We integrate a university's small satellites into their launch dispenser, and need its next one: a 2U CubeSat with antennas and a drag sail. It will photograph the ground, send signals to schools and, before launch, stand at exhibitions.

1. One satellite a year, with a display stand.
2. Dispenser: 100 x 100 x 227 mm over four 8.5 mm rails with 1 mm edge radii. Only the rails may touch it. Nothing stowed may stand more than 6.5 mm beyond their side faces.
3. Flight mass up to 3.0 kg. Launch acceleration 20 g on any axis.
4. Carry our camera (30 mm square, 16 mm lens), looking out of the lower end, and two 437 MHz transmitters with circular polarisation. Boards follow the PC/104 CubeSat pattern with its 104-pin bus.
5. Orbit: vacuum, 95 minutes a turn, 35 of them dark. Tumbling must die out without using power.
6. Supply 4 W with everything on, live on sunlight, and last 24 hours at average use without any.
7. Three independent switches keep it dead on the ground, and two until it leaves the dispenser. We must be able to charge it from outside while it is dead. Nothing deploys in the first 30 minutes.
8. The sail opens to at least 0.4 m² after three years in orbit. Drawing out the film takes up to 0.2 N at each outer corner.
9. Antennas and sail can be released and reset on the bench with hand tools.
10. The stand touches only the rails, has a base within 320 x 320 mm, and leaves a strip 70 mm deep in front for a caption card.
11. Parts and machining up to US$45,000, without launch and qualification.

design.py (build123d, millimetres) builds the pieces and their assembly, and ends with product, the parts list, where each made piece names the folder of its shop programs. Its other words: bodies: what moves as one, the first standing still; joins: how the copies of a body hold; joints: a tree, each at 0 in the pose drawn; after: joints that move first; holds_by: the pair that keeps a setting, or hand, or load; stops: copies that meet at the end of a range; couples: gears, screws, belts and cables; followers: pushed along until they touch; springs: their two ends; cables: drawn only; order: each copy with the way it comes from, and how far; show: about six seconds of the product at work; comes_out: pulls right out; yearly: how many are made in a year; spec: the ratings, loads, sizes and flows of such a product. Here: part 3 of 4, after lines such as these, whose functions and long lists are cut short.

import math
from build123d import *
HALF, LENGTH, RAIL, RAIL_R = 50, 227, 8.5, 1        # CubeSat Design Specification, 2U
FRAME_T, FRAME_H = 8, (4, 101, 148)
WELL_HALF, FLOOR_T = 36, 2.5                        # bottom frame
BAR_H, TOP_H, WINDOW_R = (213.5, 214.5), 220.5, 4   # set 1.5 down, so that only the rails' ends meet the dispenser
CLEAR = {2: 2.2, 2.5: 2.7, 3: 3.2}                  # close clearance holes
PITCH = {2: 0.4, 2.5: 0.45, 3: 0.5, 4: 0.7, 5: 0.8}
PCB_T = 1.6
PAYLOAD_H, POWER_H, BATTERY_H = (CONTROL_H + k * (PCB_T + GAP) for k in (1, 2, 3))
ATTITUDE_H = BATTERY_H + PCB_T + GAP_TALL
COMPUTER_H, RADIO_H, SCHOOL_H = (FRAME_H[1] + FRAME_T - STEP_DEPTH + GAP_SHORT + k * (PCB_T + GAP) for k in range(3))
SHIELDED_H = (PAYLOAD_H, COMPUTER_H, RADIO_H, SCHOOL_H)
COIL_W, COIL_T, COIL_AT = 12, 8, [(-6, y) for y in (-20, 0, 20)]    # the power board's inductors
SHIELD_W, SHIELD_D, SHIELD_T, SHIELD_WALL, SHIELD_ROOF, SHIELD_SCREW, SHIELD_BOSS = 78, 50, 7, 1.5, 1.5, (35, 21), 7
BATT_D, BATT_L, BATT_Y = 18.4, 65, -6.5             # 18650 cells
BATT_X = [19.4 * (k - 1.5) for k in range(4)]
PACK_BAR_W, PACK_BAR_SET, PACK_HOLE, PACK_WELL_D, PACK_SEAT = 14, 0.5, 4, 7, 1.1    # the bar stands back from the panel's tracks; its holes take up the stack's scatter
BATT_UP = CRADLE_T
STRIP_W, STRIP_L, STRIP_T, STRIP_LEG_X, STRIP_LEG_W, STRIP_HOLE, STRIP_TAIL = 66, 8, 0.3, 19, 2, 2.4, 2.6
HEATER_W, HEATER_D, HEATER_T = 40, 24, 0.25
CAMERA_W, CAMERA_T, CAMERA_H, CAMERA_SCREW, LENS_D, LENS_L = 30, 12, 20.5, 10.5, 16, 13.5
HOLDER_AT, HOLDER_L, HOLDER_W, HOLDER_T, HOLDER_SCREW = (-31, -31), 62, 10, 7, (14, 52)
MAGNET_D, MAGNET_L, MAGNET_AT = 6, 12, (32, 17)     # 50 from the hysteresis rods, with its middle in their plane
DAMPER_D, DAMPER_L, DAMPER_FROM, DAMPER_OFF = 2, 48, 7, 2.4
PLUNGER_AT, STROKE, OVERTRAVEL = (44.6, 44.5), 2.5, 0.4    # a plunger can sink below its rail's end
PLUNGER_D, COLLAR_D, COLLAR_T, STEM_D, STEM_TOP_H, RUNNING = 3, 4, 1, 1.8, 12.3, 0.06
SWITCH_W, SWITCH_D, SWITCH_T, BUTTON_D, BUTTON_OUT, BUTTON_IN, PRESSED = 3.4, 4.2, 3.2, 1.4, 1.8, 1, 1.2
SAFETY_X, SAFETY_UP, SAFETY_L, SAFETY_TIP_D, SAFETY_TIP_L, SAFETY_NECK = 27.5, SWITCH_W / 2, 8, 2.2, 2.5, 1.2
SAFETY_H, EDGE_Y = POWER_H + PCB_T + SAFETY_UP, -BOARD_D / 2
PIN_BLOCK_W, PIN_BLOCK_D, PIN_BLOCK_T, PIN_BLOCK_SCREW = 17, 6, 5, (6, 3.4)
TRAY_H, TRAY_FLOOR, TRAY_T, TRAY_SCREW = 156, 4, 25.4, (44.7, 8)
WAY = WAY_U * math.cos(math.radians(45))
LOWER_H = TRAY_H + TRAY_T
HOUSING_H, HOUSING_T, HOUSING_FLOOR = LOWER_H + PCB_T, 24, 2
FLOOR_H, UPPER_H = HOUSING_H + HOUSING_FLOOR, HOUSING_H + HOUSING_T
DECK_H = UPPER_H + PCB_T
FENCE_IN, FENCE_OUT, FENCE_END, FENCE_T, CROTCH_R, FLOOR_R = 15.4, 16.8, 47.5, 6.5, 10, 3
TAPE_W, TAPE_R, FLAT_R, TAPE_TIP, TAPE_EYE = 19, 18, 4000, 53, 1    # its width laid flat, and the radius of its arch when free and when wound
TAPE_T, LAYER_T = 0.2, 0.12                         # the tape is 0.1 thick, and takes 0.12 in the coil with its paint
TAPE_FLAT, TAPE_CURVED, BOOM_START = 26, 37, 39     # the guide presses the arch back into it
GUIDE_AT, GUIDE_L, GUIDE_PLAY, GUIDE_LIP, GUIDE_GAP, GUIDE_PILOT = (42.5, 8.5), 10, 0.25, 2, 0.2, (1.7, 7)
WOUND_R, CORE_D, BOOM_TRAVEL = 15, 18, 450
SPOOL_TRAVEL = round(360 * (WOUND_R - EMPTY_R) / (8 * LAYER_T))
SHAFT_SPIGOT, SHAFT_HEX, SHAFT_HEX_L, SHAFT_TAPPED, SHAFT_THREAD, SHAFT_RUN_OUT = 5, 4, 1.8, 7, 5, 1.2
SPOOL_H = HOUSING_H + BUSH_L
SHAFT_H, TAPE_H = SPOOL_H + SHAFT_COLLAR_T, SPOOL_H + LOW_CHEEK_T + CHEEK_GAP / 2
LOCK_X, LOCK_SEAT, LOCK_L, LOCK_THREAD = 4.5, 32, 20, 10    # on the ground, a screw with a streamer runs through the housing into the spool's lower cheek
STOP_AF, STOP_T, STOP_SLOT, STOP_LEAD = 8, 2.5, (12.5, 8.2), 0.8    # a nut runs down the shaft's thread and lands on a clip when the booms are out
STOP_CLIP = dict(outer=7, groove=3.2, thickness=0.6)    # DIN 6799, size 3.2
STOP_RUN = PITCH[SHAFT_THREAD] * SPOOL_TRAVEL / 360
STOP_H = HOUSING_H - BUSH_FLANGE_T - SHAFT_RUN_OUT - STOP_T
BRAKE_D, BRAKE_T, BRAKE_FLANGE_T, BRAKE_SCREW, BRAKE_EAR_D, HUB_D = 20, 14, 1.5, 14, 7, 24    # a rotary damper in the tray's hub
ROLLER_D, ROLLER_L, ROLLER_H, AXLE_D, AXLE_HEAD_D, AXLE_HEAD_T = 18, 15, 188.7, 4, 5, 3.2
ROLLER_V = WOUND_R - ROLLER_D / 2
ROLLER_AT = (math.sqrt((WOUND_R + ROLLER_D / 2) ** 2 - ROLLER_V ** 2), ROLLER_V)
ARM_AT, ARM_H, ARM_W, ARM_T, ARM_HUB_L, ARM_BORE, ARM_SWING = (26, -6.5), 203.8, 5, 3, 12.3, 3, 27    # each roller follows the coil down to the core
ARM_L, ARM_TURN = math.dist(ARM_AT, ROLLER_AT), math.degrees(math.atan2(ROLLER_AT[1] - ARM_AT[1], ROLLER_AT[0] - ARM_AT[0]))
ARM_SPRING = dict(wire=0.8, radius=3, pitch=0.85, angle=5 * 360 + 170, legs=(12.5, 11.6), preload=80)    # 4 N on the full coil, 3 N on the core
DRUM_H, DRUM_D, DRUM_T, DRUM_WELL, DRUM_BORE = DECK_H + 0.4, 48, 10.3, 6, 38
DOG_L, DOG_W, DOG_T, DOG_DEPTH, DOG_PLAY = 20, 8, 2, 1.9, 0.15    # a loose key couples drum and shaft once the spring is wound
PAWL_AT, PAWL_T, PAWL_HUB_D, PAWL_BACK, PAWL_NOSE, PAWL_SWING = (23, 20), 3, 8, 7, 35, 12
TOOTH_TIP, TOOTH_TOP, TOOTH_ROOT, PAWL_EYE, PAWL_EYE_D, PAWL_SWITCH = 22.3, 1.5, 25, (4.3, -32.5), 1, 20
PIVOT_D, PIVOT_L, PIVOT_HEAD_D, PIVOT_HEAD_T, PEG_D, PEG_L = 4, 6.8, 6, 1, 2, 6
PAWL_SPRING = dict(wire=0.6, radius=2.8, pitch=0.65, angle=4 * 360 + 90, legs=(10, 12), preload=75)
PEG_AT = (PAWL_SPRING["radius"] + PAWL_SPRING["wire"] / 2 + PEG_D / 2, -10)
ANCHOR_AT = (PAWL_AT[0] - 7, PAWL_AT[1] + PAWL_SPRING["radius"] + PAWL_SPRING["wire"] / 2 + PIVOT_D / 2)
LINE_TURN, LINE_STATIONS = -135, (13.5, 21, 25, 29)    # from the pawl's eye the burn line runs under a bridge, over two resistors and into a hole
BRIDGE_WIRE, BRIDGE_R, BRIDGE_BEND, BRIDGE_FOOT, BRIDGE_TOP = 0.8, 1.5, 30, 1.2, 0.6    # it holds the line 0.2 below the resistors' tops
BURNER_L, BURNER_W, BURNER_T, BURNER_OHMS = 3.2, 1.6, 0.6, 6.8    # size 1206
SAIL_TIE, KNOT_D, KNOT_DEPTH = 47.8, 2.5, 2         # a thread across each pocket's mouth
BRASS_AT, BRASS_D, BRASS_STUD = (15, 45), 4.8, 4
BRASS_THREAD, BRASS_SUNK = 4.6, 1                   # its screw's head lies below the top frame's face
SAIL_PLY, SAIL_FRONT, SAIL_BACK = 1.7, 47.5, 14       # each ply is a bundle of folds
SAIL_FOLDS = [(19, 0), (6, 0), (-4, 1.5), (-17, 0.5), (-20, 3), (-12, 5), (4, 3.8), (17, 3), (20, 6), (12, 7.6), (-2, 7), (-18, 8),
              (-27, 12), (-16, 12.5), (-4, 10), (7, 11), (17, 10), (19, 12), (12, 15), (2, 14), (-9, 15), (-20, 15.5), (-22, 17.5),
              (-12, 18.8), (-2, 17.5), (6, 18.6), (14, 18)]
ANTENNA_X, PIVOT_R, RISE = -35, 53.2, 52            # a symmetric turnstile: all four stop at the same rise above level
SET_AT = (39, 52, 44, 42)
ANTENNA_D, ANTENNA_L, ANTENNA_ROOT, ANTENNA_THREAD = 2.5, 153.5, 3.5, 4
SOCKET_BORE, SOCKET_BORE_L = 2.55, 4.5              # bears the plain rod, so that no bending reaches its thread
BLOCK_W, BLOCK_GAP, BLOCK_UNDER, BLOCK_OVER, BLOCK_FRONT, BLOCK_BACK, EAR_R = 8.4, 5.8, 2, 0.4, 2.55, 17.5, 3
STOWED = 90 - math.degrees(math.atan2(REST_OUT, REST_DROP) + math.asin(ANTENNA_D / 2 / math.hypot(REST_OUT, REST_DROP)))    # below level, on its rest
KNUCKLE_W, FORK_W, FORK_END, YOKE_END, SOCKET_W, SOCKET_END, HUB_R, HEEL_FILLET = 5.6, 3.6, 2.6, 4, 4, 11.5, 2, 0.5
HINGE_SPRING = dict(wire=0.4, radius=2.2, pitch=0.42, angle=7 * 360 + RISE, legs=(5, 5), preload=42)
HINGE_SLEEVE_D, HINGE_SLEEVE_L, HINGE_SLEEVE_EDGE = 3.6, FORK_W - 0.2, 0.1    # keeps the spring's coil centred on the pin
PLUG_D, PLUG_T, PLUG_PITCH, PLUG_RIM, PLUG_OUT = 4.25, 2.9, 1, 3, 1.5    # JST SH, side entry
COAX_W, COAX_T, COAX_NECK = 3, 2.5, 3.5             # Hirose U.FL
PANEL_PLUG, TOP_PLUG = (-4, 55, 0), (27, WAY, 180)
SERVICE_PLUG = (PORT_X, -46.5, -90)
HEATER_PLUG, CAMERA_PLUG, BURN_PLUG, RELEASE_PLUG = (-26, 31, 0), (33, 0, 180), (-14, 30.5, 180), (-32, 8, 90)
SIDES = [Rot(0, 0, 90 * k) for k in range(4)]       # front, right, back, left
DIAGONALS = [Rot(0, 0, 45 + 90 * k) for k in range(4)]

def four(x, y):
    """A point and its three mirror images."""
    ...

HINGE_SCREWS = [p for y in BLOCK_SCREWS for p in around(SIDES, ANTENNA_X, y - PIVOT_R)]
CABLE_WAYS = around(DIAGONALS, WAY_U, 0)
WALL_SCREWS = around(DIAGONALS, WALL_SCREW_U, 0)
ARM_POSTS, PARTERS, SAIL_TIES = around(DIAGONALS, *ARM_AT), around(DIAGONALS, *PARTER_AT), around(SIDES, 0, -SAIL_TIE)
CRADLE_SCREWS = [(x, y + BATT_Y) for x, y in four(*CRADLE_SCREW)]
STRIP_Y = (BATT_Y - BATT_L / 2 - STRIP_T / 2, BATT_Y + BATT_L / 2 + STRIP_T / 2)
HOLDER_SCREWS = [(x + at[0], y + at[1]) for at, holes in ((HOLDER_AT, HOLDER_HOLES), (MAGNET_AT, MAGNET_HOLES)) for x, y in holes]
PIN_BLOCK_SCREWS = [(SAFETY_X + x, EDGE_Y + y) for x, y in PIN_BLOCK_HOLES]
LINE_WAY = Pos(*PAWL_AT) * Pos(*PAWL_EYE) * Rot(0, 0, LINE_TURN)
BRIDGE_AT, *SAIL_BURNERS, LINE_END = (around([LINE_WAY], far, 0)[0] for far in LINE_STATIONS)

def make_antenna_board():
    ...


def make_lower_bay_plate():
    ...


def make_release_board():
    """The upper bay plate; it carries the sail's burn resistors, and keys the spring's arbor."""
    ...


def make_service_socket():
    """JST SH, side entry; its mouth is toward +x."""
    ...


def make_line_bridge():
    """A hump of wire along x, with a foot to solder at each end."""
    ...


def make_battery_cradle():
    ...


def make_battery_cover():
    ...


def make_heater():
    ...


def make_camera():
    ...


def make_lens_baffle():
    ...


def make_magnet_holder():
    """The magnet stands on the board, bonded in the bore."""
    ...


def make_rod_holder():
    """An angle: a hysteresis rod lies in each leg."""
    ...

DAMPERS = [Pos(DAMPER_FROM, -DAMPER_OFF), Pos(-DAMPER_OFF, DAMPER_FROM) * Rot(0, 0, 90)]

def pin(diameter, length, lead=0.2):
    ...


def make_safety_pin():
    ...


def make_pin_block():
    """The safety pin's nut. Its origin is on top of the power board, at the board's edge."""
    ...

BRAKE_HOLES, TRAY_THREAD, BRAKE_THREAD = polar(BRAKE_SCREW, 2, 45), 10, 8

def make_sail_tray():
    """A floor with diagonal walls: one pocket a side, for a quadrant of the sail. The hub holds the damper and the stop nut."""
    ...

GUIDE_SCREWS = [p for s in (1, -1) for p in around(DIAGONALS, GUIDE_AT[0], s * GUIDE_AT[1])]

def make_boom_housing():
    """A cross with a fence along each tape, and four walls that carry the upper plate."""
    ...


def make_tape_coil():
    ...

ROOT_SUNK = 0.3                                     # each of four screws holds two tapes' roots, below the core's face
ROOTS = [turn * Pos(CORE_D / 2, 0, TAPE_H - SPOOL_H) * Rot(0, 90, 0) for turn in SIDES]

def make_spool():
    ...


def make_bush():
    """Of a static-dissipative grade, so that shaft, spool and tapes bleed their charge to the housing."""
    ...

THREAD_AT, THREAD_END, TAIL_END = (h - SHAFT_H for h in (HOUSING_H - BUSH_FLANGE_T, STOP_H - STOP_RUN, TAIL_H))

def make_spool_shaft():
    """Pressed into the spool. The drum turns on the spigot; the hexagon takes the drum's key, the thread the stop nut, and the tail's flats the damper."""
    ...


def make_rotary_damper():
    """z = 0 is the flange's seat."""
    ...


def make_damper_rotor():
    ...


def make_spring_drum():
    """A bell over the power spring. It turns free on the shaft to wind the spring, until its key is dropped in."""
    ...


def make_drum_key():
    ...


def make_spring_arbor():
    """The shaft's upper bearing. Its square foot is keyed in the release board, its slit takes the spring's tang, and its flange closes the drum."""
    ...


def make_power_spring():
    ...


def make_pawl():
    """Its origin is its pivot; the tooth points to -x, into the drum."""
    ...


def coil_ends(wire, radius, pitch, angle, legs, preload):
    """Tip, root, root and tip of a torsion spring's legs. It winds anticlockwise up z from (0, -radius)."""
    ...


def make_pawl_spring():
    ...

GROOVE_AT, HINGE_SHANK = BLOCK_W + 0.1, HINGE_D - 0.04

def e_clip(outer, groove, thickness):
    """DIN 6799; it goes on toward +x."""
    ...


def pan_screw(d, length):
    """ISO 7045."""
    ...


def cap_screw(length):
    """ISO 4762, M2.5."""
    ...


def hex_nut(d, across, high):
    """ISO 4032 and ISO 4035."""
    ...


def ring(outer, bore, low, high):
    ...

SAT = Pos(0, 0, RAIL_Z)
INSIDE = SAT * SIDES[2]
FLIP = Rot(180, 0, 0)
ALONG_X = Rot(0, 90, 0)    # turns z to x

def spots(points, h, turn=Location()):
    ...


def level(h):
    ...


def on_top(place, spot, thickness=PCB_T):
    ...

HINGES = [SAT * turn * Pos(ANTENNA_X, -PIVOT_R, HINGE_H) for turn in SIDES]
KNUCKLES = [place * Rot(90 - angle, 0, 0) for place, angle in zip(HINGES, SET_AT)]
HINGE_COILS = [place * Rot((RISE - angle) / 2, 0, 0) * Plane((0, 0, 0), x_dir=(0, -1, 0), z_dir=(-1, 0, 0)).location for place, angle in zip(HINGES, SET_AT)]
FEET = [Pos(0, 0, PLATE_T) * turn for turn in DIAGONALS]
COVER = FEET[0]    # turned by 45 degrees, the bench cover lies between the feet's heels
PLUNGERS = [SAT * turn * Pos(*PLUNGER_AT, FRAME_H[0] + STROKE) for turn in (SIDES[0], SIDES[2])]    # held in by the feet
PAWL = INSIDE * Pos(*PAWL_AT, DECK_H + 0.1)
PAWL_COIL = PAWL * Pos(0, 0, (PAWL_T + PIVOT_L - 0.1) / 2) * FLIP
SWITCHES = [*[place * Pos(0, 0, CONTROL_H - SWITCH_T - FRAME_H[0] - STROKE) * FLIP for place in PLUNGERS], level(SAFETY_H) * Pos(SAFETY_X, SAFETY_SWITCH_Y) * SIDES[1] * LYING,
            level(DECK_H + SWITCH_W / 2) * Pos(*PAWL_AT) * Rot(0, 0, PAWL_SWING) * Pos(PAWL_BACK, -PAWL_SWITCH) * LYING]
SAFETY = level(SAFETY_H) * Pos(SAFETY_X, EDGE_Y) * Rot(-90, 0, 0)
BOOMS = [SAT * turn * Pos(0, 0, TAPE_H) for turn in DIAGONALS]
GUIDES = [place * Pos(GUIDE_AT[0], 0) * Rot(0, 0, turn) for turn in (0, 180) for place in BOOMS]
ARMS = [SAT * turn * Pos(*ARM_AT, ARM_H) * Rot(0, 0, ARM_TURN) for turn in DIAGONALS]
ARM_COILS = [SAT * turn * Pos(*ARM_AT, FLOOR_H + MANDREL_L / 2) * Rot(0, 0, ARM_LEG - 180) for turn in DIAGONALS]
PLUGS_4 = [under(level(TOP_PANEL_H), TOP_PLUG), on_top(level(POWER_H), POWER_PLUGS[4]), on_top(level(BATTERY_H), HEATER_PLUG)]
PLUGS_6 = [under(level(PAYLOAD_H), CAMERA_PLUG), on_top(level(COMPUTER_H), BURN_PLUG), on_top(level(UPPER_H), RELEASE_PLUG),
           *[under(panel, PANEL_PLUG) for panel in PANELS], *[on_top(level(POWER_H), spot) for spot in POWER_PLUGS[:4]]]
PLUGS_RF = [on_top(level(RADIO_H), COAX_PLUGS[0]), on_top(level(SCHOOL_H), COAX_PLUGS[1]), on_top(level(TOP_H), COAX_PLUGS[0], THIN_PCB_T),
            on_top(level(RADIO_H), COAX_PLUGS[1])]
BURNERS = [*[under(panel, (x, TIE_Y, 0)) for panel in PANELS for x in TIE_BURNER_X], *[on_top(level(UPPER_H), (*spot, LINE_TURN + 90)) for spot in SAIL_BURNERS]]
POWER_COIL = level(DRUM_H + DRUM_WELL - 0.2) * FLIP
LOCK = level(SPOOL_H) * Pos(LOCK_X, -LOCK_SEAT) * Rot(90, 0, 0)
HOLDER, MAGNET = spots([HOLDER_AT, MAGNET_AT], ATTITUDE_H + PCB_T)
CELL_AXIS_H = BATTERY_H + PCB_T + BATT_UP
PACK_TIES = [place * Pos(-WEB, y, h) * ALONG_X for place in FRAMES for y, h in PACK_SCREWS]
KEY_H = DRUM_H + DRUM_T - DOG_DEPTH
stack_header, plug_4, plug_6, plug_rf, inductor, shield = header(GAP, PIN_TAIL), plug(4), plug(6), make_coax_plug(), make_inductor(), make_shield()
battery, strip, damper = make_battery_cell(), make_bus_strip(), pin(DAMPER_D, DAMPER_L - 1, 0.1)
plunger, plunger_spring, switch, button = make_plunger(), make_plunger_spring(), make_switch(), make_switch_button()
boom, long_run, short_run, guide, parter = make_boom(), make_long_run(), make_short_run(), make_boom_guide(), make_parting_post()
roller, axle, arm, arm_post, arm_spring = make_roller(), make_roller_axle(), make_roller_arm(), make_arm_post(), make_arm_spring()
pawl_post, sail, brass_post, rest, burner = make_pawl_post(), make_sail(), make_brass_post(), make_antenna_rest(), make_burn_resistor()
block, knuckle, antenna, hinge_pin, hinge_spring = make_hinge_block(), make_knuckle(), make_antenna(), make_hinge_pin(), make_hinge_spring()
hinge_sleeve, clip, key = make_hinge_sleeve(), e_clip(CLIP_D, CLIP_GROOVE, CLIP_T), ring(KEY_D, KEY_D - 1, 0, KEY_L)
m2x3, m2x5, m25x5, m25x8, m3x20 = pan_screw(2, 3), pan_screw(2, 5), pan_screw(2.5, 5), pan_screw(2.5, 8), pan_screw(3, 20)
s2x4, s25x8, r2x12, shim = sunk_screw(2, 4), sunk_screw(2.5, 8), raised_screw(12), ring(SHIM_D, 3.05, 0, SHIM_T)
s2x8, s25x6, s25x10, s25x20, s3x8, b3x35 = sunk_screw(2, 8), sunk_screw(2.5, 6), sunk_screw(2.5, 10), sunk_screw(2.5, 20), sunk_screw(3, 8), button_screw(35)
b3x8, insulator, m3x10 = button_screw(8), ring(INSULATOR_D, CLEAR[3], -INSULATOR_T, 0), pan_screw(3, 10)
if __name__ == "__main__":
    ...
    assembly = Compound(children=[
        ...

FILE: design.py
        *[level(h) * stack_header for h in (PAYLOAD_H, POWER_H, ATTITUDE_H, COMPUTER_H, RADIO_H, SCHOOL_H)],  # Stack header
        *[place * plug_4 for place in PLUGS_4],  # Four-pole plug
        *[place * plug_6 for place in PLUGS_6],  # Six-pole plug
        *[place * plug_rf for place in PLUGS_RF],  # Coax plug
        on_top(level(POWER_H), SERVICE_PLUG) * make_service_socket(),  # Service socket-1
        *[place * burner for place in BURNERS],  # Burn resistor
        on_top(level(UPPER_H), (*BRIDGE_AT, LINE_TURN + 90)) * make_line_bridge(),  # Line bridge-1
        *[place * inductor for place in spots(COIL_AT, POWER_H + PCB_T)],  # Inductor
        *[level(h + PCB_T) * shield for h in SHIELDED_H],  # Shield
        *[place * m25x8 for h in SHIELDED_H for place in spots(four(*SHIELD_SCREW), h, FLIP)],  # Shield screw

        INSIDE * Pos(0, BATT_Y, CELL_AXIS_H - BATT_UP) * make_battery_cradle(),  # Battery cradle-1
        INSIDE * Pos(0, BATT_Y, CELL_AXIS_H + BATT_UP) * FLIP * make_battery_cover(),  # Battery cover-1
        *[INSIDE * Pos(x, BATT_Y - BATT_L / 2, CELL_AXIS_H) * Rot(-90, 0, 0) * battery for x in BATT_X],  # Battery cell
        *[INSIDE * Pos(0, y + STRIP_T / 2, CELL_AXIS_H) * Rot(90, 0, 0) * strip for y in STRIP_Y],  # Bus strip
        INSIDE * Pos(0, BATT_Y, CELL_AXIS_H + BATT_UP) * make_heater(),  # Battery heater-1
        *[place * m3x20 for place in spots(CRADLE_SCREWS, BATTERY_H, FLIP)],  # Battery screw
        *[place * insulator for place in PACK_TIES],  # Pack insulator
        *[place * Pos(0, 0, PACK_SEAT) * b3x8 for place in PACK_TIES],  # Pack screw
        level(CAMERA_H) * make_camera(),  # Camera-1
        level(FRAME_H[0] + FLOOR_T) * make_lens_baffle(),  # Lens baffle-1
        *[place * s25x20 for place in spots(four(CAMERA_SCREW, CAMERA_SCREW), FRAME_H[0], FLIP)],  # Camera screw
        MAGNET * make_magnet_holder(),  # Magnet holder-1
        MAGNET * pin(MAGNET_D, MAGNET_L),  # Magnet-1
        HOLDER * make_rod_holder(),  # Rod holder-1
        *[HOLDER * place * Pos(0.5, 0, HOLDER_T - DAMPER_D / 2) * ALONG_X * damper for place in DAMPERS],  # Hysteresis rod
        *[place * m2x5 for place in spots(HOLDER_SCREWS, ATTITUDE_H, FLIP)],  # Holder screw

        *[place * plunger for place in PLUNGERS],  # Plunger
        *[place * Pos(0, 0, COLLAR_T) * plunger_spring for place in PLUNGERS],  # Plunger spring
        level(POWER_H + PCB_T) * Pos(SAFETY_X, EDGE_Y) * make_pin_block(),  # Pin block-1
        *[place * m2x5 for place in spots(PIN_BLOCK_SCREWS, POWER_H, FLIP)],  # Pin block screw
        SAFETY * make_safety_pin(),  # Safety pin-1
        *[place * switch for place in SWITCHES],  # Switch
        *[place * Pos(0, 0, -pressed) * button for place, pressed in zip(SWITCHES, (PRESSED, PRESSED, PRESSED, 0))],  # Switch button

        level(TRAY_H) * make_sail_tray(),  # Sail tray-1
        *[place * s25x10 for place in spots(four(*TRAY_SCREW), TRAY_H + TRAY_FLOOR)],  # Tray screw
        *[SAT * Pos(0, 0, TRAY_H + TRAY_FLOOR) * turn * sail for turn in SIDES],  # Sail quadrant
        level(LOWER_H) * make_lower_bay_plate(),  # Lower bay plate-1
        level(HOUSING_H) * make_boom_housing(),  # Boom housing-1
        level(UPPER_H) * make_release_board(),  # Release board-1
        *[place * b3x35 for place in spots(WALL_SCREWS, DECK_H)],  # Bay screw
        level(SHAFT_H) * make_spool_shaft(),  # Spool shaft-1
        level(SPOOL_H) * make_spool(),  # Spool-1
        level(HOUSING_H) * make_bush(),  # Bush-1

        level(STOP_H) * DIAGONALS[0] * hex_nut(SHAFT_THREAD, STOP_AF, STOP_T),  # Stop nut-1
        level(STOP_H - STOP_RUN - STOP_CLIP["thickness"]) * e_clip(**STOP_CLIP),  # Stop clip-1
        level(TRAY_H) * make_rotary_damper(),  # Rotary damper-1
        level(TRAY_H + BRAKE_T) * make_damper_rotor(),  # Damper rotor-1
        *[place * m25x8 for place in spots(BRAKE_HOLES, TRAY_H - BRAKE_FLANGE_T, FLIP)],  # Damper screw
        *[level(SPOOL_H) * place * Pos(0, 0, -ROOT_SUNK) * s2x4 for place in ROOTS],  # Root screw
        level(TAPE_H) * make_tape_coil(),  # Tape coil-1
        *[place * FLIP * Pos(0, WOUND_R) * boom for place in BOOMS],  # Long boom
        *[place * Pos(0, WOUND_R) * boom for place in BOOMS],  # Short boom
        *[place * FLIP * long_run for place in BOOMS],  # Long run
        *[place * short_run for place in BOOMS],  # Short run
        *[place * guide for place in GUIDES],  # Boom guide
        *[place * s2x8 for place in spots(GUIDE_SCREWS, HOUSING_H, FLIP)],  # Guide screw
        *[place * Pos(ARM_L, 0, ROLLER_H - ARM_H) * roller for place in ARMS],  # Roller
        *[place * Pos(ARM_L, 0) * axle for place in ARMS],  # Roller axle
        *[place * arm for place in ARMS],  # Roller arm
        *[place * arm_spring for place in ARM_COILS],  # Arm spring
        *[place * arm_post for place in spots(ARM_POSTS, FLOOR_H)],  # Arm post
        *[place * parter for place in spots(PARTERS, HOUSING_H + FENCE_T)],  # Parting post
        level(DECK_H) * make_spring_arbor(),  # Spring arbor-1
        POWER_COIL * make_power_spring(),  # Power spring-1
        level(DRUM_H) * make_spring_drum(),  # Spring drum-1
        level(KEY_H) * make_drum_key(),  # Drum key-1
        level(KEY_H + DOG_T) * ring(6, CLEAR[2.5], 0, 0.5),  # Drum washer-1
        level(KEY_H + DOG_T + 0.5) * cap_screw(6),  # Drum screw-1
        LOCK * pan_screw(2, LOCK_L),  # Lock screw-1
        PAWL * make_pawl(),  # Pawl-1
        PAWL * Pos(*PEG_AT) * ring(PEG_D, PEG_D - 0.8, 0, PEG_L),  # Pawl peg-1
        PAWL_COIL * make_pawl_spring(),  # Pawl spring-1
        *[place * pawl_post for place in spots([PAWL_AT, ANCHOR_AT], DECK_H)],  # Pawl post
        *[place * m2x5 for place in spots([PAWL_AT, ANCHOR_AT], UPPER_H, FLIP)],  # Pawl post screw
        *[place * brass_post for place in spots(four(*BRASS_AT), DECK_H)],  # Brass post
        *[place * s25x8 for place in spots(four(*BRASS_AT), TOP_H - BRASS_SUNK)],  # Brass post screw

        level(TOP_H) * make_antenna_board(),  # Antenna board-1
        *[place * block for place in HINGES],  # Hinge block
        *[place * m2x3 for place in spots(HINGE_SCREWS, TOP_H, FLIP)],  # Hinge screw
        *[place * knuckle for place in KNUCKLES],  # Knuckle
        *[place * Pos(0, 0, ANTENNA_ROOT) * antenna for place in KNUCKLES],  # Antenna
        *[place * hinge_spring for place in HINGE_COILS],  # Hinge spring
        *[place * Pos(-HINGE_SLEEVE_L / 2, 0) * ALONG_X * hinge_sleeve for place in HINGES],  # Hinge sleeve
        *[place * Pos(-BLOCK_W / 2, 0) * ALONG_X * hinge_pin for place in HINGES],  # Hinge pin
        *[place * Pos(GROOVE_AT - BLOCK_W / 2, 0) * ALONG_X * clip for place in HINGES],  # Hinge clip
    ])


# ================================================================ the product
def copies(name, count, first=1):
    return [f"{name}-{k}" for k in range(first, first + count)]


def point(place, x=0, y=0, z=0):
    return [round(v, 3) for v in (place * Pos(x, y, z)).position]


def way(place, x, y, z):
    return [round(a - b, 4) for a, b in zip((place * Pos(x, y, z)).position, place.position)]


def made(name, material, finish, **more):
    return {name: {"folder": name.lower().replace(" ", "_"), "material": material, "finish": finish, **more}}


def bought(name, what, **more):
    return {name: {"bought": what, **more}}


def thread(male, d, start, end):
    return {"male": male, "d": d, "pitch": PITCH[d], "from": start, "to": end}


ALU, STAINLESS, ACETAL = "aluminium 6061-T6", "stainless steel 303", "acetal (POM)"
GREY, BLACK, GREEN, YELLOW = "#74777b anodised", "#141416 plastic", "#1d5c48 plastic", "#d2b81e paint"
TAPE = "steel tape spring 19 x 0.1, yellow, eight lengths of 0.52 m"
SWITCH = "detector switch 5 V 10 mA, normally closed, opens after 0.5 of 1.8 mm travel, 0.35 N"
BRAKE = "rotary damper 20 x 14, sealed, silicone oil, 100 N mm at 20 rpm either way, for a 4 mm shaft with two flats"
# Every screw, nut and antenna root is set with thread-locking compound.
PIECES = [
    made("Display plate", "acrylic", "clear"), made("Foot base", "PETG", "#7d8283 plastic"), made("Foot jaw", "PETG", "#8b9091 plastic"),
    bought("Foot insert", "INSERT M3x6"), bought("Foot stud", "ISO4026 M3x20", finish="zinc steel"), bought("Foot washer", "ISO7089 M3"), bought("Foot nut", "ISO4032 M3"),
    bought("Foot key", "slotted spring pin 2.5 x 14 to ISO 8752", material="stainless spring steel 301", finish="stainless steel", grams=0.4),
    made("Bench cover", "PETG", "#7d8283 plastic"),
    bought("Cover screw", "pan head screw M3 x 10, polyamide, so that it doesn't mark the rails", material="PA6", finish="white plastic", grams=0.1,
           threads=[thread(True, 3, [0, 0, 0], [0, 0, -10])]),
    *[made(name, ALU, GREY) for name in ("Side frame", "Bottom frame", "Cross frame", "Top frame", "Sail tray", "Boom housing")],
    made("Bottom plate", "aluminium 5052-H32", "black anodised"),
    *[bought(name, what) for name, what in {
        "Frame screw": "ISO10642 M3x8", "Top frame screw": "ISO10642 M2.5x6", "Bottom plate screw": "ISO7045 M2.5x5", "Short panel screw": "ISO7045 M2.5x5",
        "Long panel screw": "ISO7045 M2.5x8", "Stack rod": "ROD M3x150", "Stack nut": "ISO4032 M3",
        "Shield screw": "ISO7045 M2.5x8", "Battery screw": "ISO7045 M3x20", "Camera screw": "ISO10642 M2.5x20", "Holder screw": "ISO7045 M2x5",
        "Tray screw": "ISO10642 M2.5x10", "Drum screw": "ISO4762 M2.5x6", "Drum washer": "ISO7089 M2.5", "Pawl post screw": "ISO7045 M2x5",
        "Pin block screw": "ISO7045 M2x5", "Brass post screw": "ISO10642 M2.5x8", "Hinge screw": "ISO7045 M2x3", "Hinge clip": "DIN6799 1.5", "Root screw": "ISO10642 M2x4",
        "Stop nut": "ISO4035 M5", "Stop clip": "DIN6799 3.2", "Damper screw": "ISO7045 M2.5x8", "Lock screw": "ISO7045 M2x20", "Magnet": "MAGNET 6x12"}.items()],
    bought("Top panel screw", "raised countersunk screw M2 x 12 to ISO 7047", material="stainless steel 304", finish="stainless steel", grams=0.3,
           threads=[thread(True, 2, [0, 0, -1.25], [0, 0, -12])]),
    bought("Guide screw", "countersunk thread-forming screw 2 x 8 for plastics", material="stainless steel 304", finish="stainless steel", grams=0.2,
           threads=[{"male": True, "d": 2, "pitch": -0.9, "from": [0, 0, -1.25], "to": [0, 0, -8]}]),
    bought("Pawl peg", "slotted spring pin 2 x 6 to ISO 8752", material="stainless spring steel 301", finish="stainless steel", grams=0.1),
    bought("Stack shim", "shim ring 3 x 6 to DIN 988, picked from 0.1 to 1 thick", material="stainless steel 304", finish="stainless steel", grams=0.1),
    bought("Pack screw", "button head screw M3 x 8 to ISO 7380, titanium", material="titanium grade 2", finish="steel", grams=0.4,
           threads=[thread(True, 3, [0, 0, 0], [0, 0, -8])]),
    bought("Pack insulator", "insulating washer 3.2 x 7, picked from 1.8 to 2.2 thick", material="phenolic laminate", finish="#6b4a2a plastic", grams=0.1),
    bought("Bay screw", "ISO7380 M3x35", finish="blackened steel"),
    bought("Battery cell", "lithium-ion cell 18650, 3.7 V 2.6 Ah, with PTC and current interrupter, in a nickel-plated steel can", material="steel DC01", finish="#c8641e paint", grams=46),
    *[made(name, "FR4", BLACK) for name in ("Side panel", "Access panel", "Top panel")],
    made("Antenna board", "FR4", "#4a2c22 plastic"),
    *[made(name, "FR4", GREEN) for name in ("Control board", "Payload board", "Power board", "Battery board", "Attitude board", "Computer board",
                                            "Radio board", "School transmitter board", "Lower bay plate", "Release board")],
    bought("Solar cell", "triple-junction solar cell 80 x 40 with cover glass, 2.4 V 0.5 A", material="glass", finish="#0c0e16 plastic", grams=3.6),
    bought("Bypass diode", "silicon corner bypass diode for solar cells, 1 A", material="copper", finish="#c4c6c8 paint", grams=0.1),
    bought("Cell tab", "silver-plated solar cell interconnector", material="copper", finish="#c4c6c8 paint", grams=0.05),
    bought("Antenna rest", "grounding pad of silver-filled silicone, 5 x 4 x 1.5", material="silicone", finish="#c4c6c8 paint", grams=0.1),
    *[made(name, ALU, "aluminium") for name in ("Spacer", "Tall spacer", "Low spacer", "Short spacer", "Shield", "Battery cradle", "Battery cover",
                                                "Magnet holder", "Rod holder", "Roller arm")],
    *[made(name, ALU, "black anodised") for name in ("Top spacer", "Lens baffle", "Spool", "Spring drum", "Parting post")],
    *[bought(name, f"PC/104 stack-through header, 104 pins, 3 A a pin, {what}", material="PBT-GF30", finish="black plastic", grams=grams)
      for name, what, grams in (("Stack header", "11 high", 16), ("End header", "11 high, short tails", 13), ("Tall header", "19 high", 24))],
    bought("Four-pole plug", "JST SH socket with its plug, 4 poles of 1 A, wired in pairs", material="PA6", finish="#e8e2d0 plastic", grams=0.3),
    bought("Six-pole plug", "JST SH socket with its plug, 6 poles, 1 A", material="PA6", finish="#e8e2d0 plastic", grams=0.4),
    bought("Service socket", "JST SH socket, 8 poles, 1 A, for the ground equipment's plug", material="PA6", finish="#e8e2d0 plastic", grams=0.3),
    bought("Coax plug", "Hirose U.FL socket with its plug, 50 ohm", material="brass C260", finish="brass", grams=0.1),
    bought("Inductor", "shielded power inductor 12 x 12 x 8, 4 A", material="sintered steel", finish="#3a3a3c plastic", grams=4.5),
    bought("Burn resistor", f"pulse-proof chip resistor 1206, {BURNER_OHMS} ohm, overdriven as a line cutter: 3.7 V 2 W for 15 s",
           material="glass", finish="black plastic", grams=0.01),
    made("Line bridge", "phosphor bronze", "bronze"), made("Drum key", "stainless steel 304", "stainless steel"),
    made("Bus strip", "steel DC01", "steel"),
    bought("Battery heater", "polyimide film heater 3.7 V 1 W, with a 70 C thermal fuse, switched by the battery's thermostat", material="PET", finish="#d08a1e plastic", grams=0.5),
    bought("Camera", "5 MP SPI camera module with 16 mm M12 lens, 3.3 V 0.6 W", material=ALU, finish="black paint", grams=55,
           threads=[thread(False, 2.5, [x, y, 0], [x, y, 5]) for x, y in four(CAMERA_SCREW, CAMERA_SCREW)]),
    bought("Hysteresis rod", "HyMu 80 soft magnetic rod 2 x 47", material="stainless steel 430", finish="steel", grams=1.3),
    *[made(name, STAINLESS, "stainless steel") for name in ("Plunger", "Hinge pin", "Roller axle", "Arm post", "Pawl post")],
    made("Pin block", ALU, "aluminium", threads=[thread(False, 3, [0, 0, SAFETY_UP], [0, PIN_BLOCK_D, SAFETY_UP])]),
    made("Safety pin", "brass C360", "brass", threads=[thread(True, 3, [0, 0, SAFETY_NECK], [0, 0, SAFETY_L - SAFETY_TIP_L])]),
    made("Spool shaft", STAINLESS, "stainless steel", threads=[thread(True, SHAFT_THREAD, [0, 0, THREAD_AT - SHAFT_RUN_OUT], [0, 0, THREAD_END])]),
    made("Plunger spring", "stainless steel 304", "stainless steel"),
    made("Hinge spring", "stainless spring steel 301", "stainless steel", flexible=True),
    *[made(name, "stainless spring steel 301", "stainless steel") for name in ("Pawl spring", "Arm spring", "Power spring")],
    bought("Switch", SWITCH, material="PA6", finish="black plastic", grams=0.1), bought("Switch button", SWITCH, material="PA6", finish="white plastic", grams=0.01),
    bought("Sail quadrant", "aluminised polyimide film, 12 micron, a folded triangle of 0.11 square metres", material="PET", finish="chrome", grams=4),
    # Coil, runs and booms are parts of the same eight unbroken tapes
    bought("Tape coil", TAPE, material="spring steel", finish=YELLOW, grams=55),
    *[bought(name, TAPE, material="spring steel", finish=YELLOW, grams=grams) for name, grams in (("Long boom", 0.3), ("Short boom", 0.3), ("Long run", 0.5), ("Short run", 0.5))],
    bought("Rotary damper", BRAKE, material="PC", finish="black plastic", grams=6), bought("Damper rotor", BRAKE, material=ACETAL, finish="white plastic", grams=1),
    made("Bush", ACETAL, "white plastic"), made("Roller", ACETAL, "black plastic"), made("Spring arbor", ACETAL, "black plastic"), made("Boom guide", "PA12", "black plastic"),
    made("Pawl", "aluminium 7075-T6", "black anodised"),
    made("Brass post", "brass C360", "brass"), made("Hinge sleeve", "brass C360", "brass"),
    made("Hinge block", "brass C360", "nickel"),
    made("Knuckle", "brass C360", "nickel", threads=[thread(False, ANTENNA_D, [0, 0, SOCKET_END - SOCKET_BORE_L], [0, 0, FORK_END])]),
    made("Antenna", "aluminium 7075-T6", "gold", threads=[thread(True, ANTENNA_D, [0, 0, 0], [0, 0, ANTENNA_THREAD])]),
]

FOUR = range(1, 5)
UP, DOWN = [0, 0, 1], [0, 0, -1]
OUTWARD = [way(turn, 0, -1, 0) for turn in SIDES]
SWITCHED = ["Plunger-1", "Plunger-2", "Safety pin-1", "Pawl-1"]
STACK = ["Control board-1", "Payload board-1", "Power board-1", "Battery board-1", "Attitude board-1", "Computer board-1", "Radio board-1", "School transmitter board-1"]
WALLS = ["Side panel-1", "Side panel-2", "Access panel-1", "Side panel-3"]
CELLS_ON = {**{name: range(3 * k - 2, 3 * k + 1) for k, name in zip(FOUR, WALLS)}, "Top panel-1": (13, 14)}
# What is soldered to the top and to the underside of each board
ON_TOP = {"Control board-1": ["End header-1"], "Payload board-1": ["Stack header-1"],
          "Power board-1": ["Stack header-2", *copies("Inductor", 3), *copies("Six-pole plug", 4, 8), "Four-pole plug-2", "Service socket-1", "Switch-3"],
          "Battery board-1": ["Tall header-1", "Four-pole plug-3"], "Antenna board-1": ["Coax plug-3"],
          "Attitude board-1": ["Stack header-3"], "Computer board-1": ["Stack header-4", "Six-pole plug-2"], "Radio board-1": ["Stack header-5", "Coax plug-1", "Coax plug-4"],
          "School transmitter board-1": ["Stack header-6", "Coax plug-2"], "Release board-1": ["Six-pole plug-3", "Switch-4", *copies("Burn resistor", 2, 9), "Line bridge-1"],
          **{panel: [name for c in cells for name in (f"Bypass diode-{c}", *copies("Cell tab", 3, 3 * c - 2))] for panel, cells in CELLS_ON.items()}}
BENEATH = {"Control board-1": copies("Switch", 2), "Payload board-1": ["Six-pole plug-1"], "Top panel-1": ["Four-pole plug-1"],
           **{name: [f"Six-pole plug-{k + 3}", *copies("Burn resistor", 2, 2 * k - 1)] for k, name in zip(FOUR, WALLS)}}


def put(names, side=UP, travel=20, **more):
    return {"put": [names] if isinstance(names, str) else list(names), "from": list(side), "travel": travel, **more}


def back(side):
    return [-v for v in side]


def fitted(name, *more, side=UP):
    """A board is built aside with what it carries."""
    steps = [{"put": [name]}]
    if name in CELLS_ON:
        steps.append(put([f"Solar cell-{c}" for c in CELLS_ON[name]], side))
    for parts, face in ((ON_TOP, side), (BENEATH, back(side))):
        switches = [p for p in parts.get(name, []) if p.startswith("Switch")]
        diodes = [p for p in parts.get(name, []) if p.startswith("Bypass")]
        others = [p for p in parts.get(name, []) if p not in switches + diodes]
        steps += [put(some, face) for some in (diodes, others) if some] + [put([p, p.replace("Switch", "Switch button")], face) for p in switches]
    return {"group": name[:-2] + " unit " + name[-1], "steps": [*steps, *more]}


def mount(name, *more, side=UP, travel=20):
    group = fitted(name, *more, side=side)
    return [group, put("@" + group["group"], side, travel)]


def shielded(k):
    return put(f"Shield-{k}"), put(copies("Shield screw", 4, 4 * k - 3), DOWN, 10)


def hinge_steps(k):
    place, raised = HINGES[k - 1], KNUCKLES[k - 1]
    return [{"group": f"coil {k}", "steps": [{"put": [f"Hinge sleeve-{k}"]}, put(f"Hinge spring-{k}", way(place, 1, 0, 0), 6)]},
            {"group": f"hinge {k}", "steps": [
        {"put": [f"Knuckle-{k}"]}, put(f"Antenna-{k}", way(raised, 0, 0, 1), 10), put(f"@coil {k}", way(raised, 0, -1, 0), 10),
        put(f"Hinge block-{k}", way(place, 0, 1, 0), 12), put(f"Hinge pin-{k}", way(place, -1, 0, 0), 12), put(f"Hinge clip-{k}", UP, 5)]}]


ORDER = [
    *[step for k in FOUR for step in hinge_steps(k)],
    # The shaft is pressed in a jig that sets its hexagon square to the cheek's notch. A band holds the coil until the lock screw is in and the rollers bear on it
    {"group": "spool", "steps": [{"put": ["Spool-1"]}, put("Spool shaft-1", DOWN, 35),
                                 *[put(f"Root screw-{k}", way(INSIDE * place, 0, 0, 1), 10) for k, place in zip(FOUR, ROOTS)], {"put": ["Tape coil-1"], "in_place": "wound"}]},
    *[{"group": f"arm {k}", "steps": [{"put": [f"Roller axle-{k}"]}, put(f"Roller-{k}"), put(f"Roller arm-{k}")]} for k in FOUR],
    {"group": "housing", "steps": [
        {"put": ["Boom housing-1"]}, put("Bush-1", DOWN, 10), put(copies("Arm post", 4) + copies("Parting post", 4), UP, 25),
        put(copies("Boom guide", 8), UP, 25), put(copies("Guide screw", 8), DOWN, 10), put(copies("Arm spring", 4), UP, 25),
        put("@spool", UP, 45), put("Lock screw-1", OUTWARD[2], LOCK_L + 2), put("Stop nut-1", DOWN, 18), put("Stop clip-1", OUTWARD[1], 8),
        *[put(f"@arm {k}", UP, 25) for k in FOUR],
        # The tapes are led from the coil through their guides
        *[{"put": copies(name, 4), "in_place": "threaded"} for name in ("Long run", "Short run")],
        *[put([f"Long boom-{k}", f"Short boom-{k}"], way(place, 1, 0, 0), 30) for k, place in zip(FOUR, BOOMS)]]},
    {"group": "tray", "steps": [{"put": ["Sail tray-1"]}, put(["Rotary damper-1", "Damper rotor-1"], DOWN), put(copies("Damper screw", 2), DOWN, 10)]},
    # The spring goes into the drum let down
    {"group": "drum", "steps": [{"put": ["Spring drum-1"]}, put("Power spring-1", DOWN, 10), put("Spring arbor-1", DOWN, 10)]},
    # The pack is welded aside, where the electrodes reach both ends of its cells
    {"group": "pack", "steps": [{"put": ["Battery cradle-1"]}, put(copies("Battery cell", 4)), put("Bus strip-1", OUTWARD[2]), put("Bus strip-2", OUTWARD[0]),
                                *[put(copies("Pack insulator", 2, 2 * k - 1), OUTWARD[2 * k - 1], 5) for k in (1, 2)]]},
    {"group": "pawl", "steps": [{"put": ["Pawl-1"]}, put("Pawl peg-1", UP, 8), put("Pawl spring-1", UP, 8), put("Pawl post-1", UP, 10)]},
    {"group": "satellite", "steps": [
        {"put": ["Bottom frame-1"]}, put("Lens baffle-1"), put("Camera-1"), put(copies("Camera screw", 4), DOWN, 25), put(copies("Stack rod", 4)),
        put(copies("Stack shim", 4), UP, 150), put(copies("Low spacer", 4), UP, 150), *mount(STACK[0], travel=150),
        put(copies("Spacer", 4), UP, 150), *mount(STACK[1], *shielded(1), travel=150),
        # The safety pin goes in before the battery, and stays in: the bus is dead for the rest of the build
        put(copies("Spacer", 4, 5), UP, 150),
        *mount(STACK[2], put("Pin block-1", UP, 10), put(copies("Pin block screw", 2), DOWN, 8), put("Safety pin-1", OUTWARD[2], 10), travel=130),
        put(copies("Spacer", 4, 9), UP, 130),
        *mount(STACK[3], put("@pack", UP, 25), put("Battery cover-1"), put(copies("Battery screw", 4), DOWN, 25), put("Battery heater-1"), travel=120),
        put(copies("Tall spacer", 4), UP, 100),
        *mount(STACK[4], put(["Magnet holder-1", "Rod holder-1"]), put(copies("Holder screw", 5), DOWN, 8),
               put(["Magnet-1", *copies("Hysteresis rod", 2)]), travel=90),
        put(copies("Stack shim", 4, 5), UP, 70), put(copies("Low spacer", 4, 5), UP, 70), put("Cross frame-1", UP, 70),
        put(copies("Stack shim", 4, 9), UP, 60), put(copies("Short spacer", 4), UP, 60), *mount(STACK[5], *shielded(2), travel=70),
        put(copies("Spacer", 4, 13), UP, 50), *mount(STACK[6], *shielded(3), travel=50),
        put(copies("Spacer", 4, 17), UP, 40), *mount(STACK[7], *shielded(4), travel=30),
        put(copies("Stack shim", 4, 13)), put(copies("Short spacer", 4, 5)), put("Cross frame-2"), put(copies("Stack nut", 4), UP, 6),
        put("@tray"), put(copies("Tray screw", 4), UP, 30), put(copies("Sail quadrant", 4), UP, 30), put("Lower bay plate-1"), put("@housing", UP, 25),
        *mount("Release board-1", put("@pawl", UP, 10), put("Pawl post-2", UP, 10), put(copies("Pawl post screw", 2), DOWN, 8)),
        # With the spool locked, the drum is turned clockwise by its rim until the spring takes up, and 7 turns more; the pawl holds it there and is tied,
        # and the key is dropped over the hexagon
        put(copies("Bay screw", 4), UP, 40), put("@drum", UP, 15), put("Drum key-1", UP, 5), put("Drum washer-1", UP, 5), put("Drum screw-1", UP, 10),
        *[step for k in (1, 2) for step in (
            {"group": f"side {k}", "steps": [{"put": [f"Side frame-{k}"]}, put(f"Plunger-{k}", UP, 8), put(f"Plunger spring-{k}", UP, 10)]},
            put(f"@side {k}", OUTWARD[2 * k - 1], 15), put(copies("Frame screw", 6, 6 * k - 5) + copies("Pack screw", 2, 2 * k - 1), OUTWARD[2 * k - 1], 10))],
        put(copies("Brass post", 4), UP, 10), put("Top frame-1"), put(copies("Top frame screw", 4) + copies("Brass post screw", 4), UP, 15),
        *mount("Antenna board-1", *[put(f"@hinge {k}") for k in FOUR], put(copies("Hinge screw", 8), DOWN, 6)),
        put(copies("Top spacer", 4), UP, 8), *mount("Top panel-1"), put(copies("Top panel screw", 4)),
        put("Bottom plate-1", DOWN, 10), put(copies("Bottom plate screw", 4), DOWN, 10),
        *[step for k, side in enumerate(OUTWARD) for step in (
            *mount(WALLS[k], put(f"Antenna rest-{k + 1}", side, 5), side=side),
            put(copies(("Short", "Long")[k % 2] + " panel screw", 4, 4 * (k // 2) + 1), side, 10))]]},
    {"put": ["Display plate-1"]},
    *[step for k, foot in zip(FOUR, FEET) for step in (
        {"group": f"foot {k}", "steps": [{"put": [f"Foot base-{k}"]}, put(f"Foot insert-{k}", way(foot, -1, 0, 0), 8)]}, put(f"@foot {k}"))],
    {"group": "cover", "steps": [{"put": ["Bench cover-1"]}, put(copies("Cover screw", 2), way(COVER, 1, 0, 0), 12)]}, put("@cover"),
    put("@satellite", UP, 40), put(copies("Foot jaw", 4), UP, 40),
    *[put(f"{name}-{k}", way(foot, 1, 0, 0), 20) for k, foot in zip(FOUR, FEET) for name in ("Foot key", "Foot stud", "Foot washer", "Foot nut")],
]


def run(place, *stations, body="frame"):
    """Points and directions of a lead, given in the coordinates of a place."""
    return [[body, point(place, *at), way(place, *heading)] for at, heading in stations]


def mouth(place, sense, reach=PLUG_D / 2 + PLUG_OUT, high=PLUG_T / 2):
    """Where a lead leaves a plug (sense 1) or enters it (-1)."""
    return run(place, ((reach, 0, high), (sense, 0, 0)))


def coax_mouth(place, sense):
    return mouth(place, sense, COAX_NECK, COAX_T - 0.8)


def riser(k, *heights):
    """Straight up through the cable way in wall k."""
    return run(INSIDE, *[((*CABLE_WAYS[k], h), UP) for h in heights])


def lead(d, finish, *parts):
    return {"d": d, "finish": finish, "through": [station for part in parts for station in part]}


PANEL_LEAD_H = FRAME_H[0] + PANEL_PLUG[1]
# Slack over the power board, so that a panel can be held 50 away while it is plugged in
SERVICE_LOOP = [((22, -45, 2), (1, 0.3, 0.1)), ((29, -38, 3), (0, 1, 0.1)), ((22, -31, 4), (-1, 0, 0)), ((8, -31, 4), (-1, 0, 0)),
                ((1, -38, 1), (0, -1, -0.5)), ((7, -45, -3.5), (1, 0, -0.1))]
PORT_LOOP = [*SERVICE_LOOP[:4], ((1, -38, 2), (0, -1, -0.2)), ((7, -44.5, 0), (1, -0.2, -0.3))]    # it passes over the service socket
BUS_LOOP = [((-37, 47.5, 0), (-1, 0, 0)), ((-43, 41, 0), (0, -1, 0)), ((-45, 13, -1), (0, -1, -0.1)), ((-40.5, 8.5, -2), (1, 0, -0.2)), ((-36, 13, -3.5), (0, 1, -0.2))]
# Slack under the antenna board, so that the top panel can be held 30 up while it is plugged in
TOP_LOOP = [((WAY - 4, WAY, 3), (-1, 0, 0)), ((9, WAY, 3), (-1, 0, 0)), ((5.2, WAY, 6.8), UP), ((9, WAY, 10.6), (1, 0, 0.1))]
TAPE_V, PEEL_R = WOUND_R + TAPE_T / 2, (ROLLER_D + TAPE_T) / 2
LONG_WAY = [((0, -TAPE_V, 0), (1, 0, 0))]
SHORT_WAY = [((*[v * WOUND_R / (WOUND_R + ROLLER_D / 2) for v in ROLLER_AT], 0), (-ROLLER_V, ROLLER_AT[0], 0)),
             ((ROLLER_AT[0] - PEEL_R, ROLLER_V, 0), (0, 1, 0)), ((ROLLER_AT[0], TAPE_V, 0), (1, 0, 0))]
# The taut burn line, straight from one bearing to the next: the pawl's eye and edge, the bridge, both resistors, the hole
LINE_D, BURN_LINE, BRIDGE_GAP = 0.3, level(DECK_H) * LINE_WAY, 2 * BRIDGE_R * (1 - math.cos(math.radians(BRIDGE_BEND)))
LINE_BEARINGS = [*[(far, PAWL_T + 0.1 + LINE_D / 2) for far in (0, PAWL_NOSE + PAWL_EYE[1])], (LINE_STATIONS[0], BRIDGE_GAP - LINE_D / 2),
                 (LINE_STATIONS[1] - BURNER_W / 2, BURNER_T + LINE_D / 2), (LINE_STATIONS[2] + BURNER_W / 2, BURNER_T + LINE_D / 2), (LINE_STATIONS[3], 0)]
LINE_RUN = [((a + (c - a) * t, 0, b + (d - b) * t), (c - a, 0, d - b)) for (a, b), (c, d) in zip(LINE_BEARINGS, LINE_BEARINGS[1:])
            for t in (LINE_D / (c - a), 1 - LINE_D / (c - a))]
# Supply and signals; there is no motor. The safety pin's switch and the two deployment switches each open a transistor stage of their own,
# and any open one also shuts the solar chargers down. The pin's stage lies at the cells, so that with the pin in no pin of the bus is live.
#   Solar  2.4 V, 1.5 A a side and 1 A on top: five leads, two pins a pole, to three tracking chargers (X, Y, Z) on the power board
#   CELLS  3.7 V, four 18650 cells behind their fuse: the service port's charger (5 V in, 0.5 A) ends here, and works with the pin in
#   PACK   behind the pin's stage: the solar chargers end here. Below 5 C a one-way switch bars charge to the cells, and the panels go on feeding the bus
#   VBAT   3.7 V, 3 A, behind the deployment switches' stages: to the power board, and to the heater (0.3 A, its own lead), which drops out below 3.4 V
#   3.3 V  2 A, through a current-limited switch each to computer, payload with camera (six-pole lead), attitude sensors, radio and school transmitter.
#          The supervisor works them from a regulator of its own; a watchdog cycles both
#   +5V    0.5 A, switched: on the bus, spare for payloads
#   Antenna burners, 0.55 A, one at a time: from the power board's arm and fire switches, on two more poles of each side panel's lead
#   Burn harness, from the computer to the release board: switched VBAT (0.55 A), two grounds, I2C, arm; the pawl's switch is read there
#   Coax, 50 ohm, 0.1 W: from the school transmitter down to the antenna switch on the radio board, and from there to the turnstile.
#   That one also tells whether a rod still lies on its grounded rest; while one does, the sail can't be armed
#   An orbit brings in 1.9 W and takes about 1.1: 0.45 for supervisor, computer, sensors and receiver, 0.1 for sending, 0.15 for the payload
#   at a tenth of the time, and 0.4 for the heater. All on together they take 4 W
#   Every lead is finished and tested before its plug is passed through the cable ways
CABLES = [
    *[lead(1.5, "red plastic", mouth(PLUGS_6[3 + (k + 2) % 4], 1), run(level(PANEL_LEAD_H) * turn, *loop), mouth(PLUGS_6[7 + k], -1))
      for k, (turn, loop) in enumerate(((SIDES[0], PORT_LOOP), (SIDES[1], SERVICE_LOOP), (SIDES[0], BUS_LOOP), (SIDES[3], SERVICE_LOOP)))],
    lead(1.2, "black plastic", mouth(PLUGS_4[1], 1), riser(0, POWER_H + PCB_T + PLUG_T / 2 + 8, TRAY_H, UPPER_H), run(level(DECK_H), *TOP_LOOP), mouth(PLUGS_4[0], -1)),
    lead(2, "black plastic", mouth(PLUGS_6[1], 1), riser(1, RADIO_H - 2, TRAY_H, UPPER_H),
         run(INSIDE, ((-WAY - 1, WAY - 7, UPPER_H + 6.4), (-0.1, -1, 0))), mouth(PLUGS_6[2], -1)),
    lead(1.13, "black plastic", coax_mouth(PLUGS_RF[0], 1), riser(2, RADIO_H + PCB_T + 9, TRAY_H + TRAY_FLOOR, TOP_H - 5), coax_mouth(PLUGS_RF[2], -1)),
    lead(1.13, "black plastic", coax_mouth(PLUGS_RF[3], 1), riser(3, RADIO_H + PCB_T + 9, SCHOOL_H - 2), coax_mouth(PLUGS_RF[1], -1)),
    lead(1.5, "white plastic", run(INSIDE, ((CAMERA_W / 2, 0, CAMERA_H + CAMERA_T - 2), (1, 0, 0))), mouth(PLUGS_6[0], -1)),
    lead(0.9, "red plastic", run(level(CELL_AXIS_H) * Pos(HEATER_PLUG[0] + 14, 0), ((0, BATT_Y + HEATER_D / 2, BATT_UP + 0.7), (0, 1, 0)), ((0, 25, BATT_UP + 0.7), (0, 1, 0)),
                                 ((0, HEATER_PLUG[1], 0), DOWN)), mouth(PLUGS_4[2], -1)),
    # Each tape's unbroken way from the coil to its boom: straight, or round its roller
    *[lead(TAPE_T / 2, YELLOW, run(place, leaves, body="spool"), run(place, *bends, ((TAPE_FLAT, s * TAPE_V, 0), (1, 0, 0))),
           run(place, ((BOOM_START, s * TAPE_V, 0), (1, 0, 0)), body=f"{kind} boom {k}"))
      for k, place in zip(FOUR, BOOMS) for kind, s, (leaves, *bends) in (("long", -1, LONG_WAY), ("short", 1, SHORT_WAY))],
    *[lead(2.4, YELLOW, run(place, ((FENCE_END + 1.3, s * (WOUND_R - 1.4), 0), (1, 0, 0))), run(place, ((TAPE_TIP - 3, s * (WOUND_R - 1.4), 0), (1, 0, 0)), body=f"{kind} boom {k}"))
      for k, place in zip(FOUR, BOOMS) for kind, s in (("long", -1), ("short", 1))],
    # The sail's corner loops, from each packet round the plate's edge to the eyes of its two booms
    *[lead(0.3, "white plastic", run(SAT * turn, ((x, -SAIL_FRONT, TRAY_H + TRAY_FLOOR + z + SAIL_PLY / 2), (0, -1, 0.5)), ((s * 23, -HALF - 0.8, LOWER_H + PCB_T / 2), UP)),
           run(BOOMS[(k + (s + 5) // 2) % 4], ((TAPE_TIP - 2 * TAPE_EYE, -s * (WOUND_R + TAPE_T), 0), (0, s, 1)), body=f"{kind} boom {(k + (s + 5) // 2) % 4 + 1}"))
      for k, turn in enumerate(SIDES) for kind, s, (x, z) in (("long", 1, SAIL_FOLDS[-1]), ("short", -1, SAIL_FOLDS[-5]))],
    # A thread across each pocket's mouth holds its packet; it ends in a slipped hitch, which the long boom's corner loop pulls out
    *[lead(0.2, "clear", run(SAT, *[((x, y, h), UP) for h in (TRAY_H + KNOT_DEPTH, HOUSING_H)])) for x, y in SAIL_TIES],
    # The pawl's burn line, from its eye under the bridge and over two resistors to its knot: braided polyethylene that breaks at 200 N and carries 5 to 7,
    # and so presses on the first resistor with 0.4 N and on the second with 1.5. Those of the antennas, which tie each rod down on its rest, have been burnt
    lead(LINE_D, "white plastic", run(BURN_LINE, LINE_RUN[0], body="pawl"), run(BURN_LINE, *LINE_RUN[1:])),
]
ANTENNAS = [f"antenna {k}" for k in FOUR]

HINGE_LEGS, PAWL_LEGS, ARM_LEGS = coil_ends(**HINGE_SPRING), coil_ends(**PAWL_SPRING), coil_ends(**ARM_SPRING)
RAISED = {name: angle - RISE for name, angle in zip(ANTENNAS, SET_AT)}
LOCK_OUT = -360 * math.ceil((LOCK_L + 2) / PITCH[2])

product = {
    "name": "2U CubeSat on its display feet",
    "yearly": 1,
    "pieces": {name: entry for piece in PIECES for name, entry in piece.items()},
    "bodies": {
        "frame": ["Display plate-1"],
        **{f"antenna {k}": [f"Knuckle-{k}", f"Antenna-{k}"] for k in FOUR},
        "spool": ["Spool-1", "Spool shaft-1", "Tape coil-1", "Spring drum-1", "Drum key-1", "Drum washer-1", "Drum screw-1", "Stop clip-1", "Damper rotor-1",
                  *copies("Root screw", 4)],
        **{f"arm {k}": [f"Roller arm-{k}", f"Roller axle-{k}"] for k in FOUR},
        "pawl": ["Pawl-1", "Pawl peg-1"],
        **{f"{name.lower()} {k}": [f"{name}-{k}"] for name in ("Long boom", "Short boom", "Roller", "Switch button") for k in FOUR},
        **{f"plunger {k}": [f"Plunger-{k}"] for k in (1, 2)},
        **{name.lower(): [f"{name}-1"] for name in ("Safety pin", "Lock screw", "Stop nut")},
    },
    "joins": [
        *[[part, name, "solder"] for parts in (ON_TOP, BENEATH) for name, names in parts.items() for part in names],
        *[[f"Solar cell-{c}", panel, "glue"] for panel, cells in CELLS_ON.items() for c in cells],
        *[[f"Bus strip-{k}", "Battery board-1", "solder"] for k in (1, 2)],
        *[[f"Bus strip-{k}", cell, "weld"] for k in (1, 2) for cell in copies("Battery cell", 4)],
        *[[cell, "Battery cradle-1", "glue"] for cell in copies("Battery cell", 4)], ["Battery heater-1", "Battery cover-1", "glue"],
        *[[washer, "Battery cradle-1", "glue"] for washer in copies("Pack insulator", 4)],
        ["Magnet-1", "Magnet holder-1", "glue"], *[[rod, "Rod holder-1", "glue"] for rod in copies("Hysteresis rod", 2)],
        *[[f"Antenna rest-{k}", f"Cell tab-{9 * k - 5}", "glue"] for k in FOUR],
        *[[f"Sail quadrant-{k}", "Sail tray-1", "glue"] for k in FOUR],
        ["Spool shaft-1", "Spool-1", "press"], ["Pawl peg-1", "Pawl-1", "press"],
        *[[part, "Boom housing-1", "press"] for part in ("Bush-1", *copies("Arm post", 4), *copies("Parting post", 4))],
        *[[f"{part}-{k}", f"{seat}-{k}", "press"] for part, seat in (("Roller axle", "Roller arm"), ("Foot key", "Foot base")) for k in FOUR],
        ["Tape coil-1", "Spool-1", "linked"],    # its roots lie under the root screws' heads
        *[[f"Foot insert-{k}", f"Foot base-{k}", "press"] for k in FOUR],    # knurled and melted in
        *[[f"Foot base-{k}", "Display plate-1", "rests"] for k in FOUR],
        ["Bench cover-1", "Display plate-1", "rests"],
    ],
    "joints": [
        *[{"name": name, "type": "hinge", "on": "frame", "moves": name, "at": point(place), "axis": way(place, 1, 0, 0), "range": [angle - RISE, angle + STOWED]}
          for name, place, angle in zip(ANTENNAS, HINGES, SET_AT)],
        # The burn line holds the pawl shut until heat parts it
        {"name": "pawl", "type": "hinge", "on": "frame", "moves": "pawl", "at": point(PAWL), "axis": UP, "range": [0, PAWL_SWING], "holds_by": "load"},
        {"name": "spool", "type": "hinge", "on": "frame", "moves": "spool", "at": point(level(TAPE_H)), "axis": UP, "range": [0, SPOOL_TRAVEL],
         "after": {"lock screw": LOCK_OUT, **RAISED, "pawl": PAWL_SWING}, "holds_by": ["Pawl-1", "Spring drum-1"]},
        {"name": "stop nut", "type": "slide", "on": "frame", "moves": "stop nut", "at": point(level(STOP_H)), "axis": DOWN, "range": [0, STOP_RUN]},
        {"name": "lock screw", "type": "screw", "on": "frame", "moves": "lock screw", "at": point(LOCK), "axis": way(LOCK, 0, 0, -1),
         "pitch": PITCH[2], "range": [LOCK_OUT, 0], "comes_out": True},
        # The tape behind each boom's end stays in the guide, and the spool's stop nut ends the travel
        *[{"name": f"{kind} boom {k}", "type": "slide", "on": "frame", "moves": f"{kind} boom {k}", "at": point(place, GUIDE_AT[0], s * WOUND_R),
           "axis": way(place, 1, 0, 0), "range": [0, BOOM_TRAVEL]} for k, place in zip(FOUR, BOOMS) for kind, s in (("long", -1), ("short", 1))],
        *[{"name": f"arm {k}", "type": "hinge", "on": "frame", "moves": f"arm {k}", "at": point(place), "axis": UP, "range": [0, ARM_SWING]} for k, place in zip(FOUR, ARMS)],
        *[{"name": f"roller {k}", "type": "hinge", "on": f"arm {k}", "moves": f"roller {k}", "at": point(place, ARM_L), "axis": UP} for k, place in zip(FOUR, ARMS)],
        *[{"name": f"plunger {k}", "type": "slide", "on": "frame", "moves": f"plunger {k}", "at": point(place), "axis": UP, "range": [0, OVERTRAVEL]}
          for k, place in zip((1, 2), PLUNGERS)],
        {"name": "safety pin", "type": "screw", "on": "frame", "moves": "safety pin", "at": point(SAFETY), "axis": way(SAFETY, 0, 0, 1),
         "pitch": PITCH[3], "range": [-360 * (SAFETY_L + 1) / PITCH[3], 0], "comes_out": True},
        *[{"name": f"switch button {k}", "type": "slide", "on": "frame", "moves": f"switch button {k}", "at": point(place), "axis": way(place, 0, 0, -1),
           "range": [-pressed, BUTTON_OUT - pressed]} for k, place, pressed in zip(FOUR, SWITCHES, (PRESSED, PRESSED, PRESSED, 0))],
    ],
    "stops": [
        *[{"joint": f"antenna {k}", "at": angle - RISE, "between": [f"Knuckle-{k}", f"Hinge block-{k}"]} for k, angle in zip(FOUR, SET_AT)],
        *[{"joint": f"antenna {k}", "at": angle + STOWED, "between": [f"Antenna-{k}", f"Antenna rest-{k}"]} for k, angle in zip(FOUR, SET_AT)],
        {"joint": "stop nut", "at": STOP_RUN, "between": ["Stop nut-1", "Stop clip-1"]},
        *[{"joint": f"plunger {k}", "at": at, "between": [f"Plunger-{k}", other]} for k in (1, 2) for at, other in ((0, f"Foot base-{2 * k - 1}"), (OVERTRAVEL, "Bottom frame-1"))],
        {"joint": "pawl", "at": 0, "between": ["Pawl-1", "Spring drum-1"]}, {"joint": "pawl", "at": PAWL_SWING, "between": ["Pawl-1", "Switch-4"]},
    ],
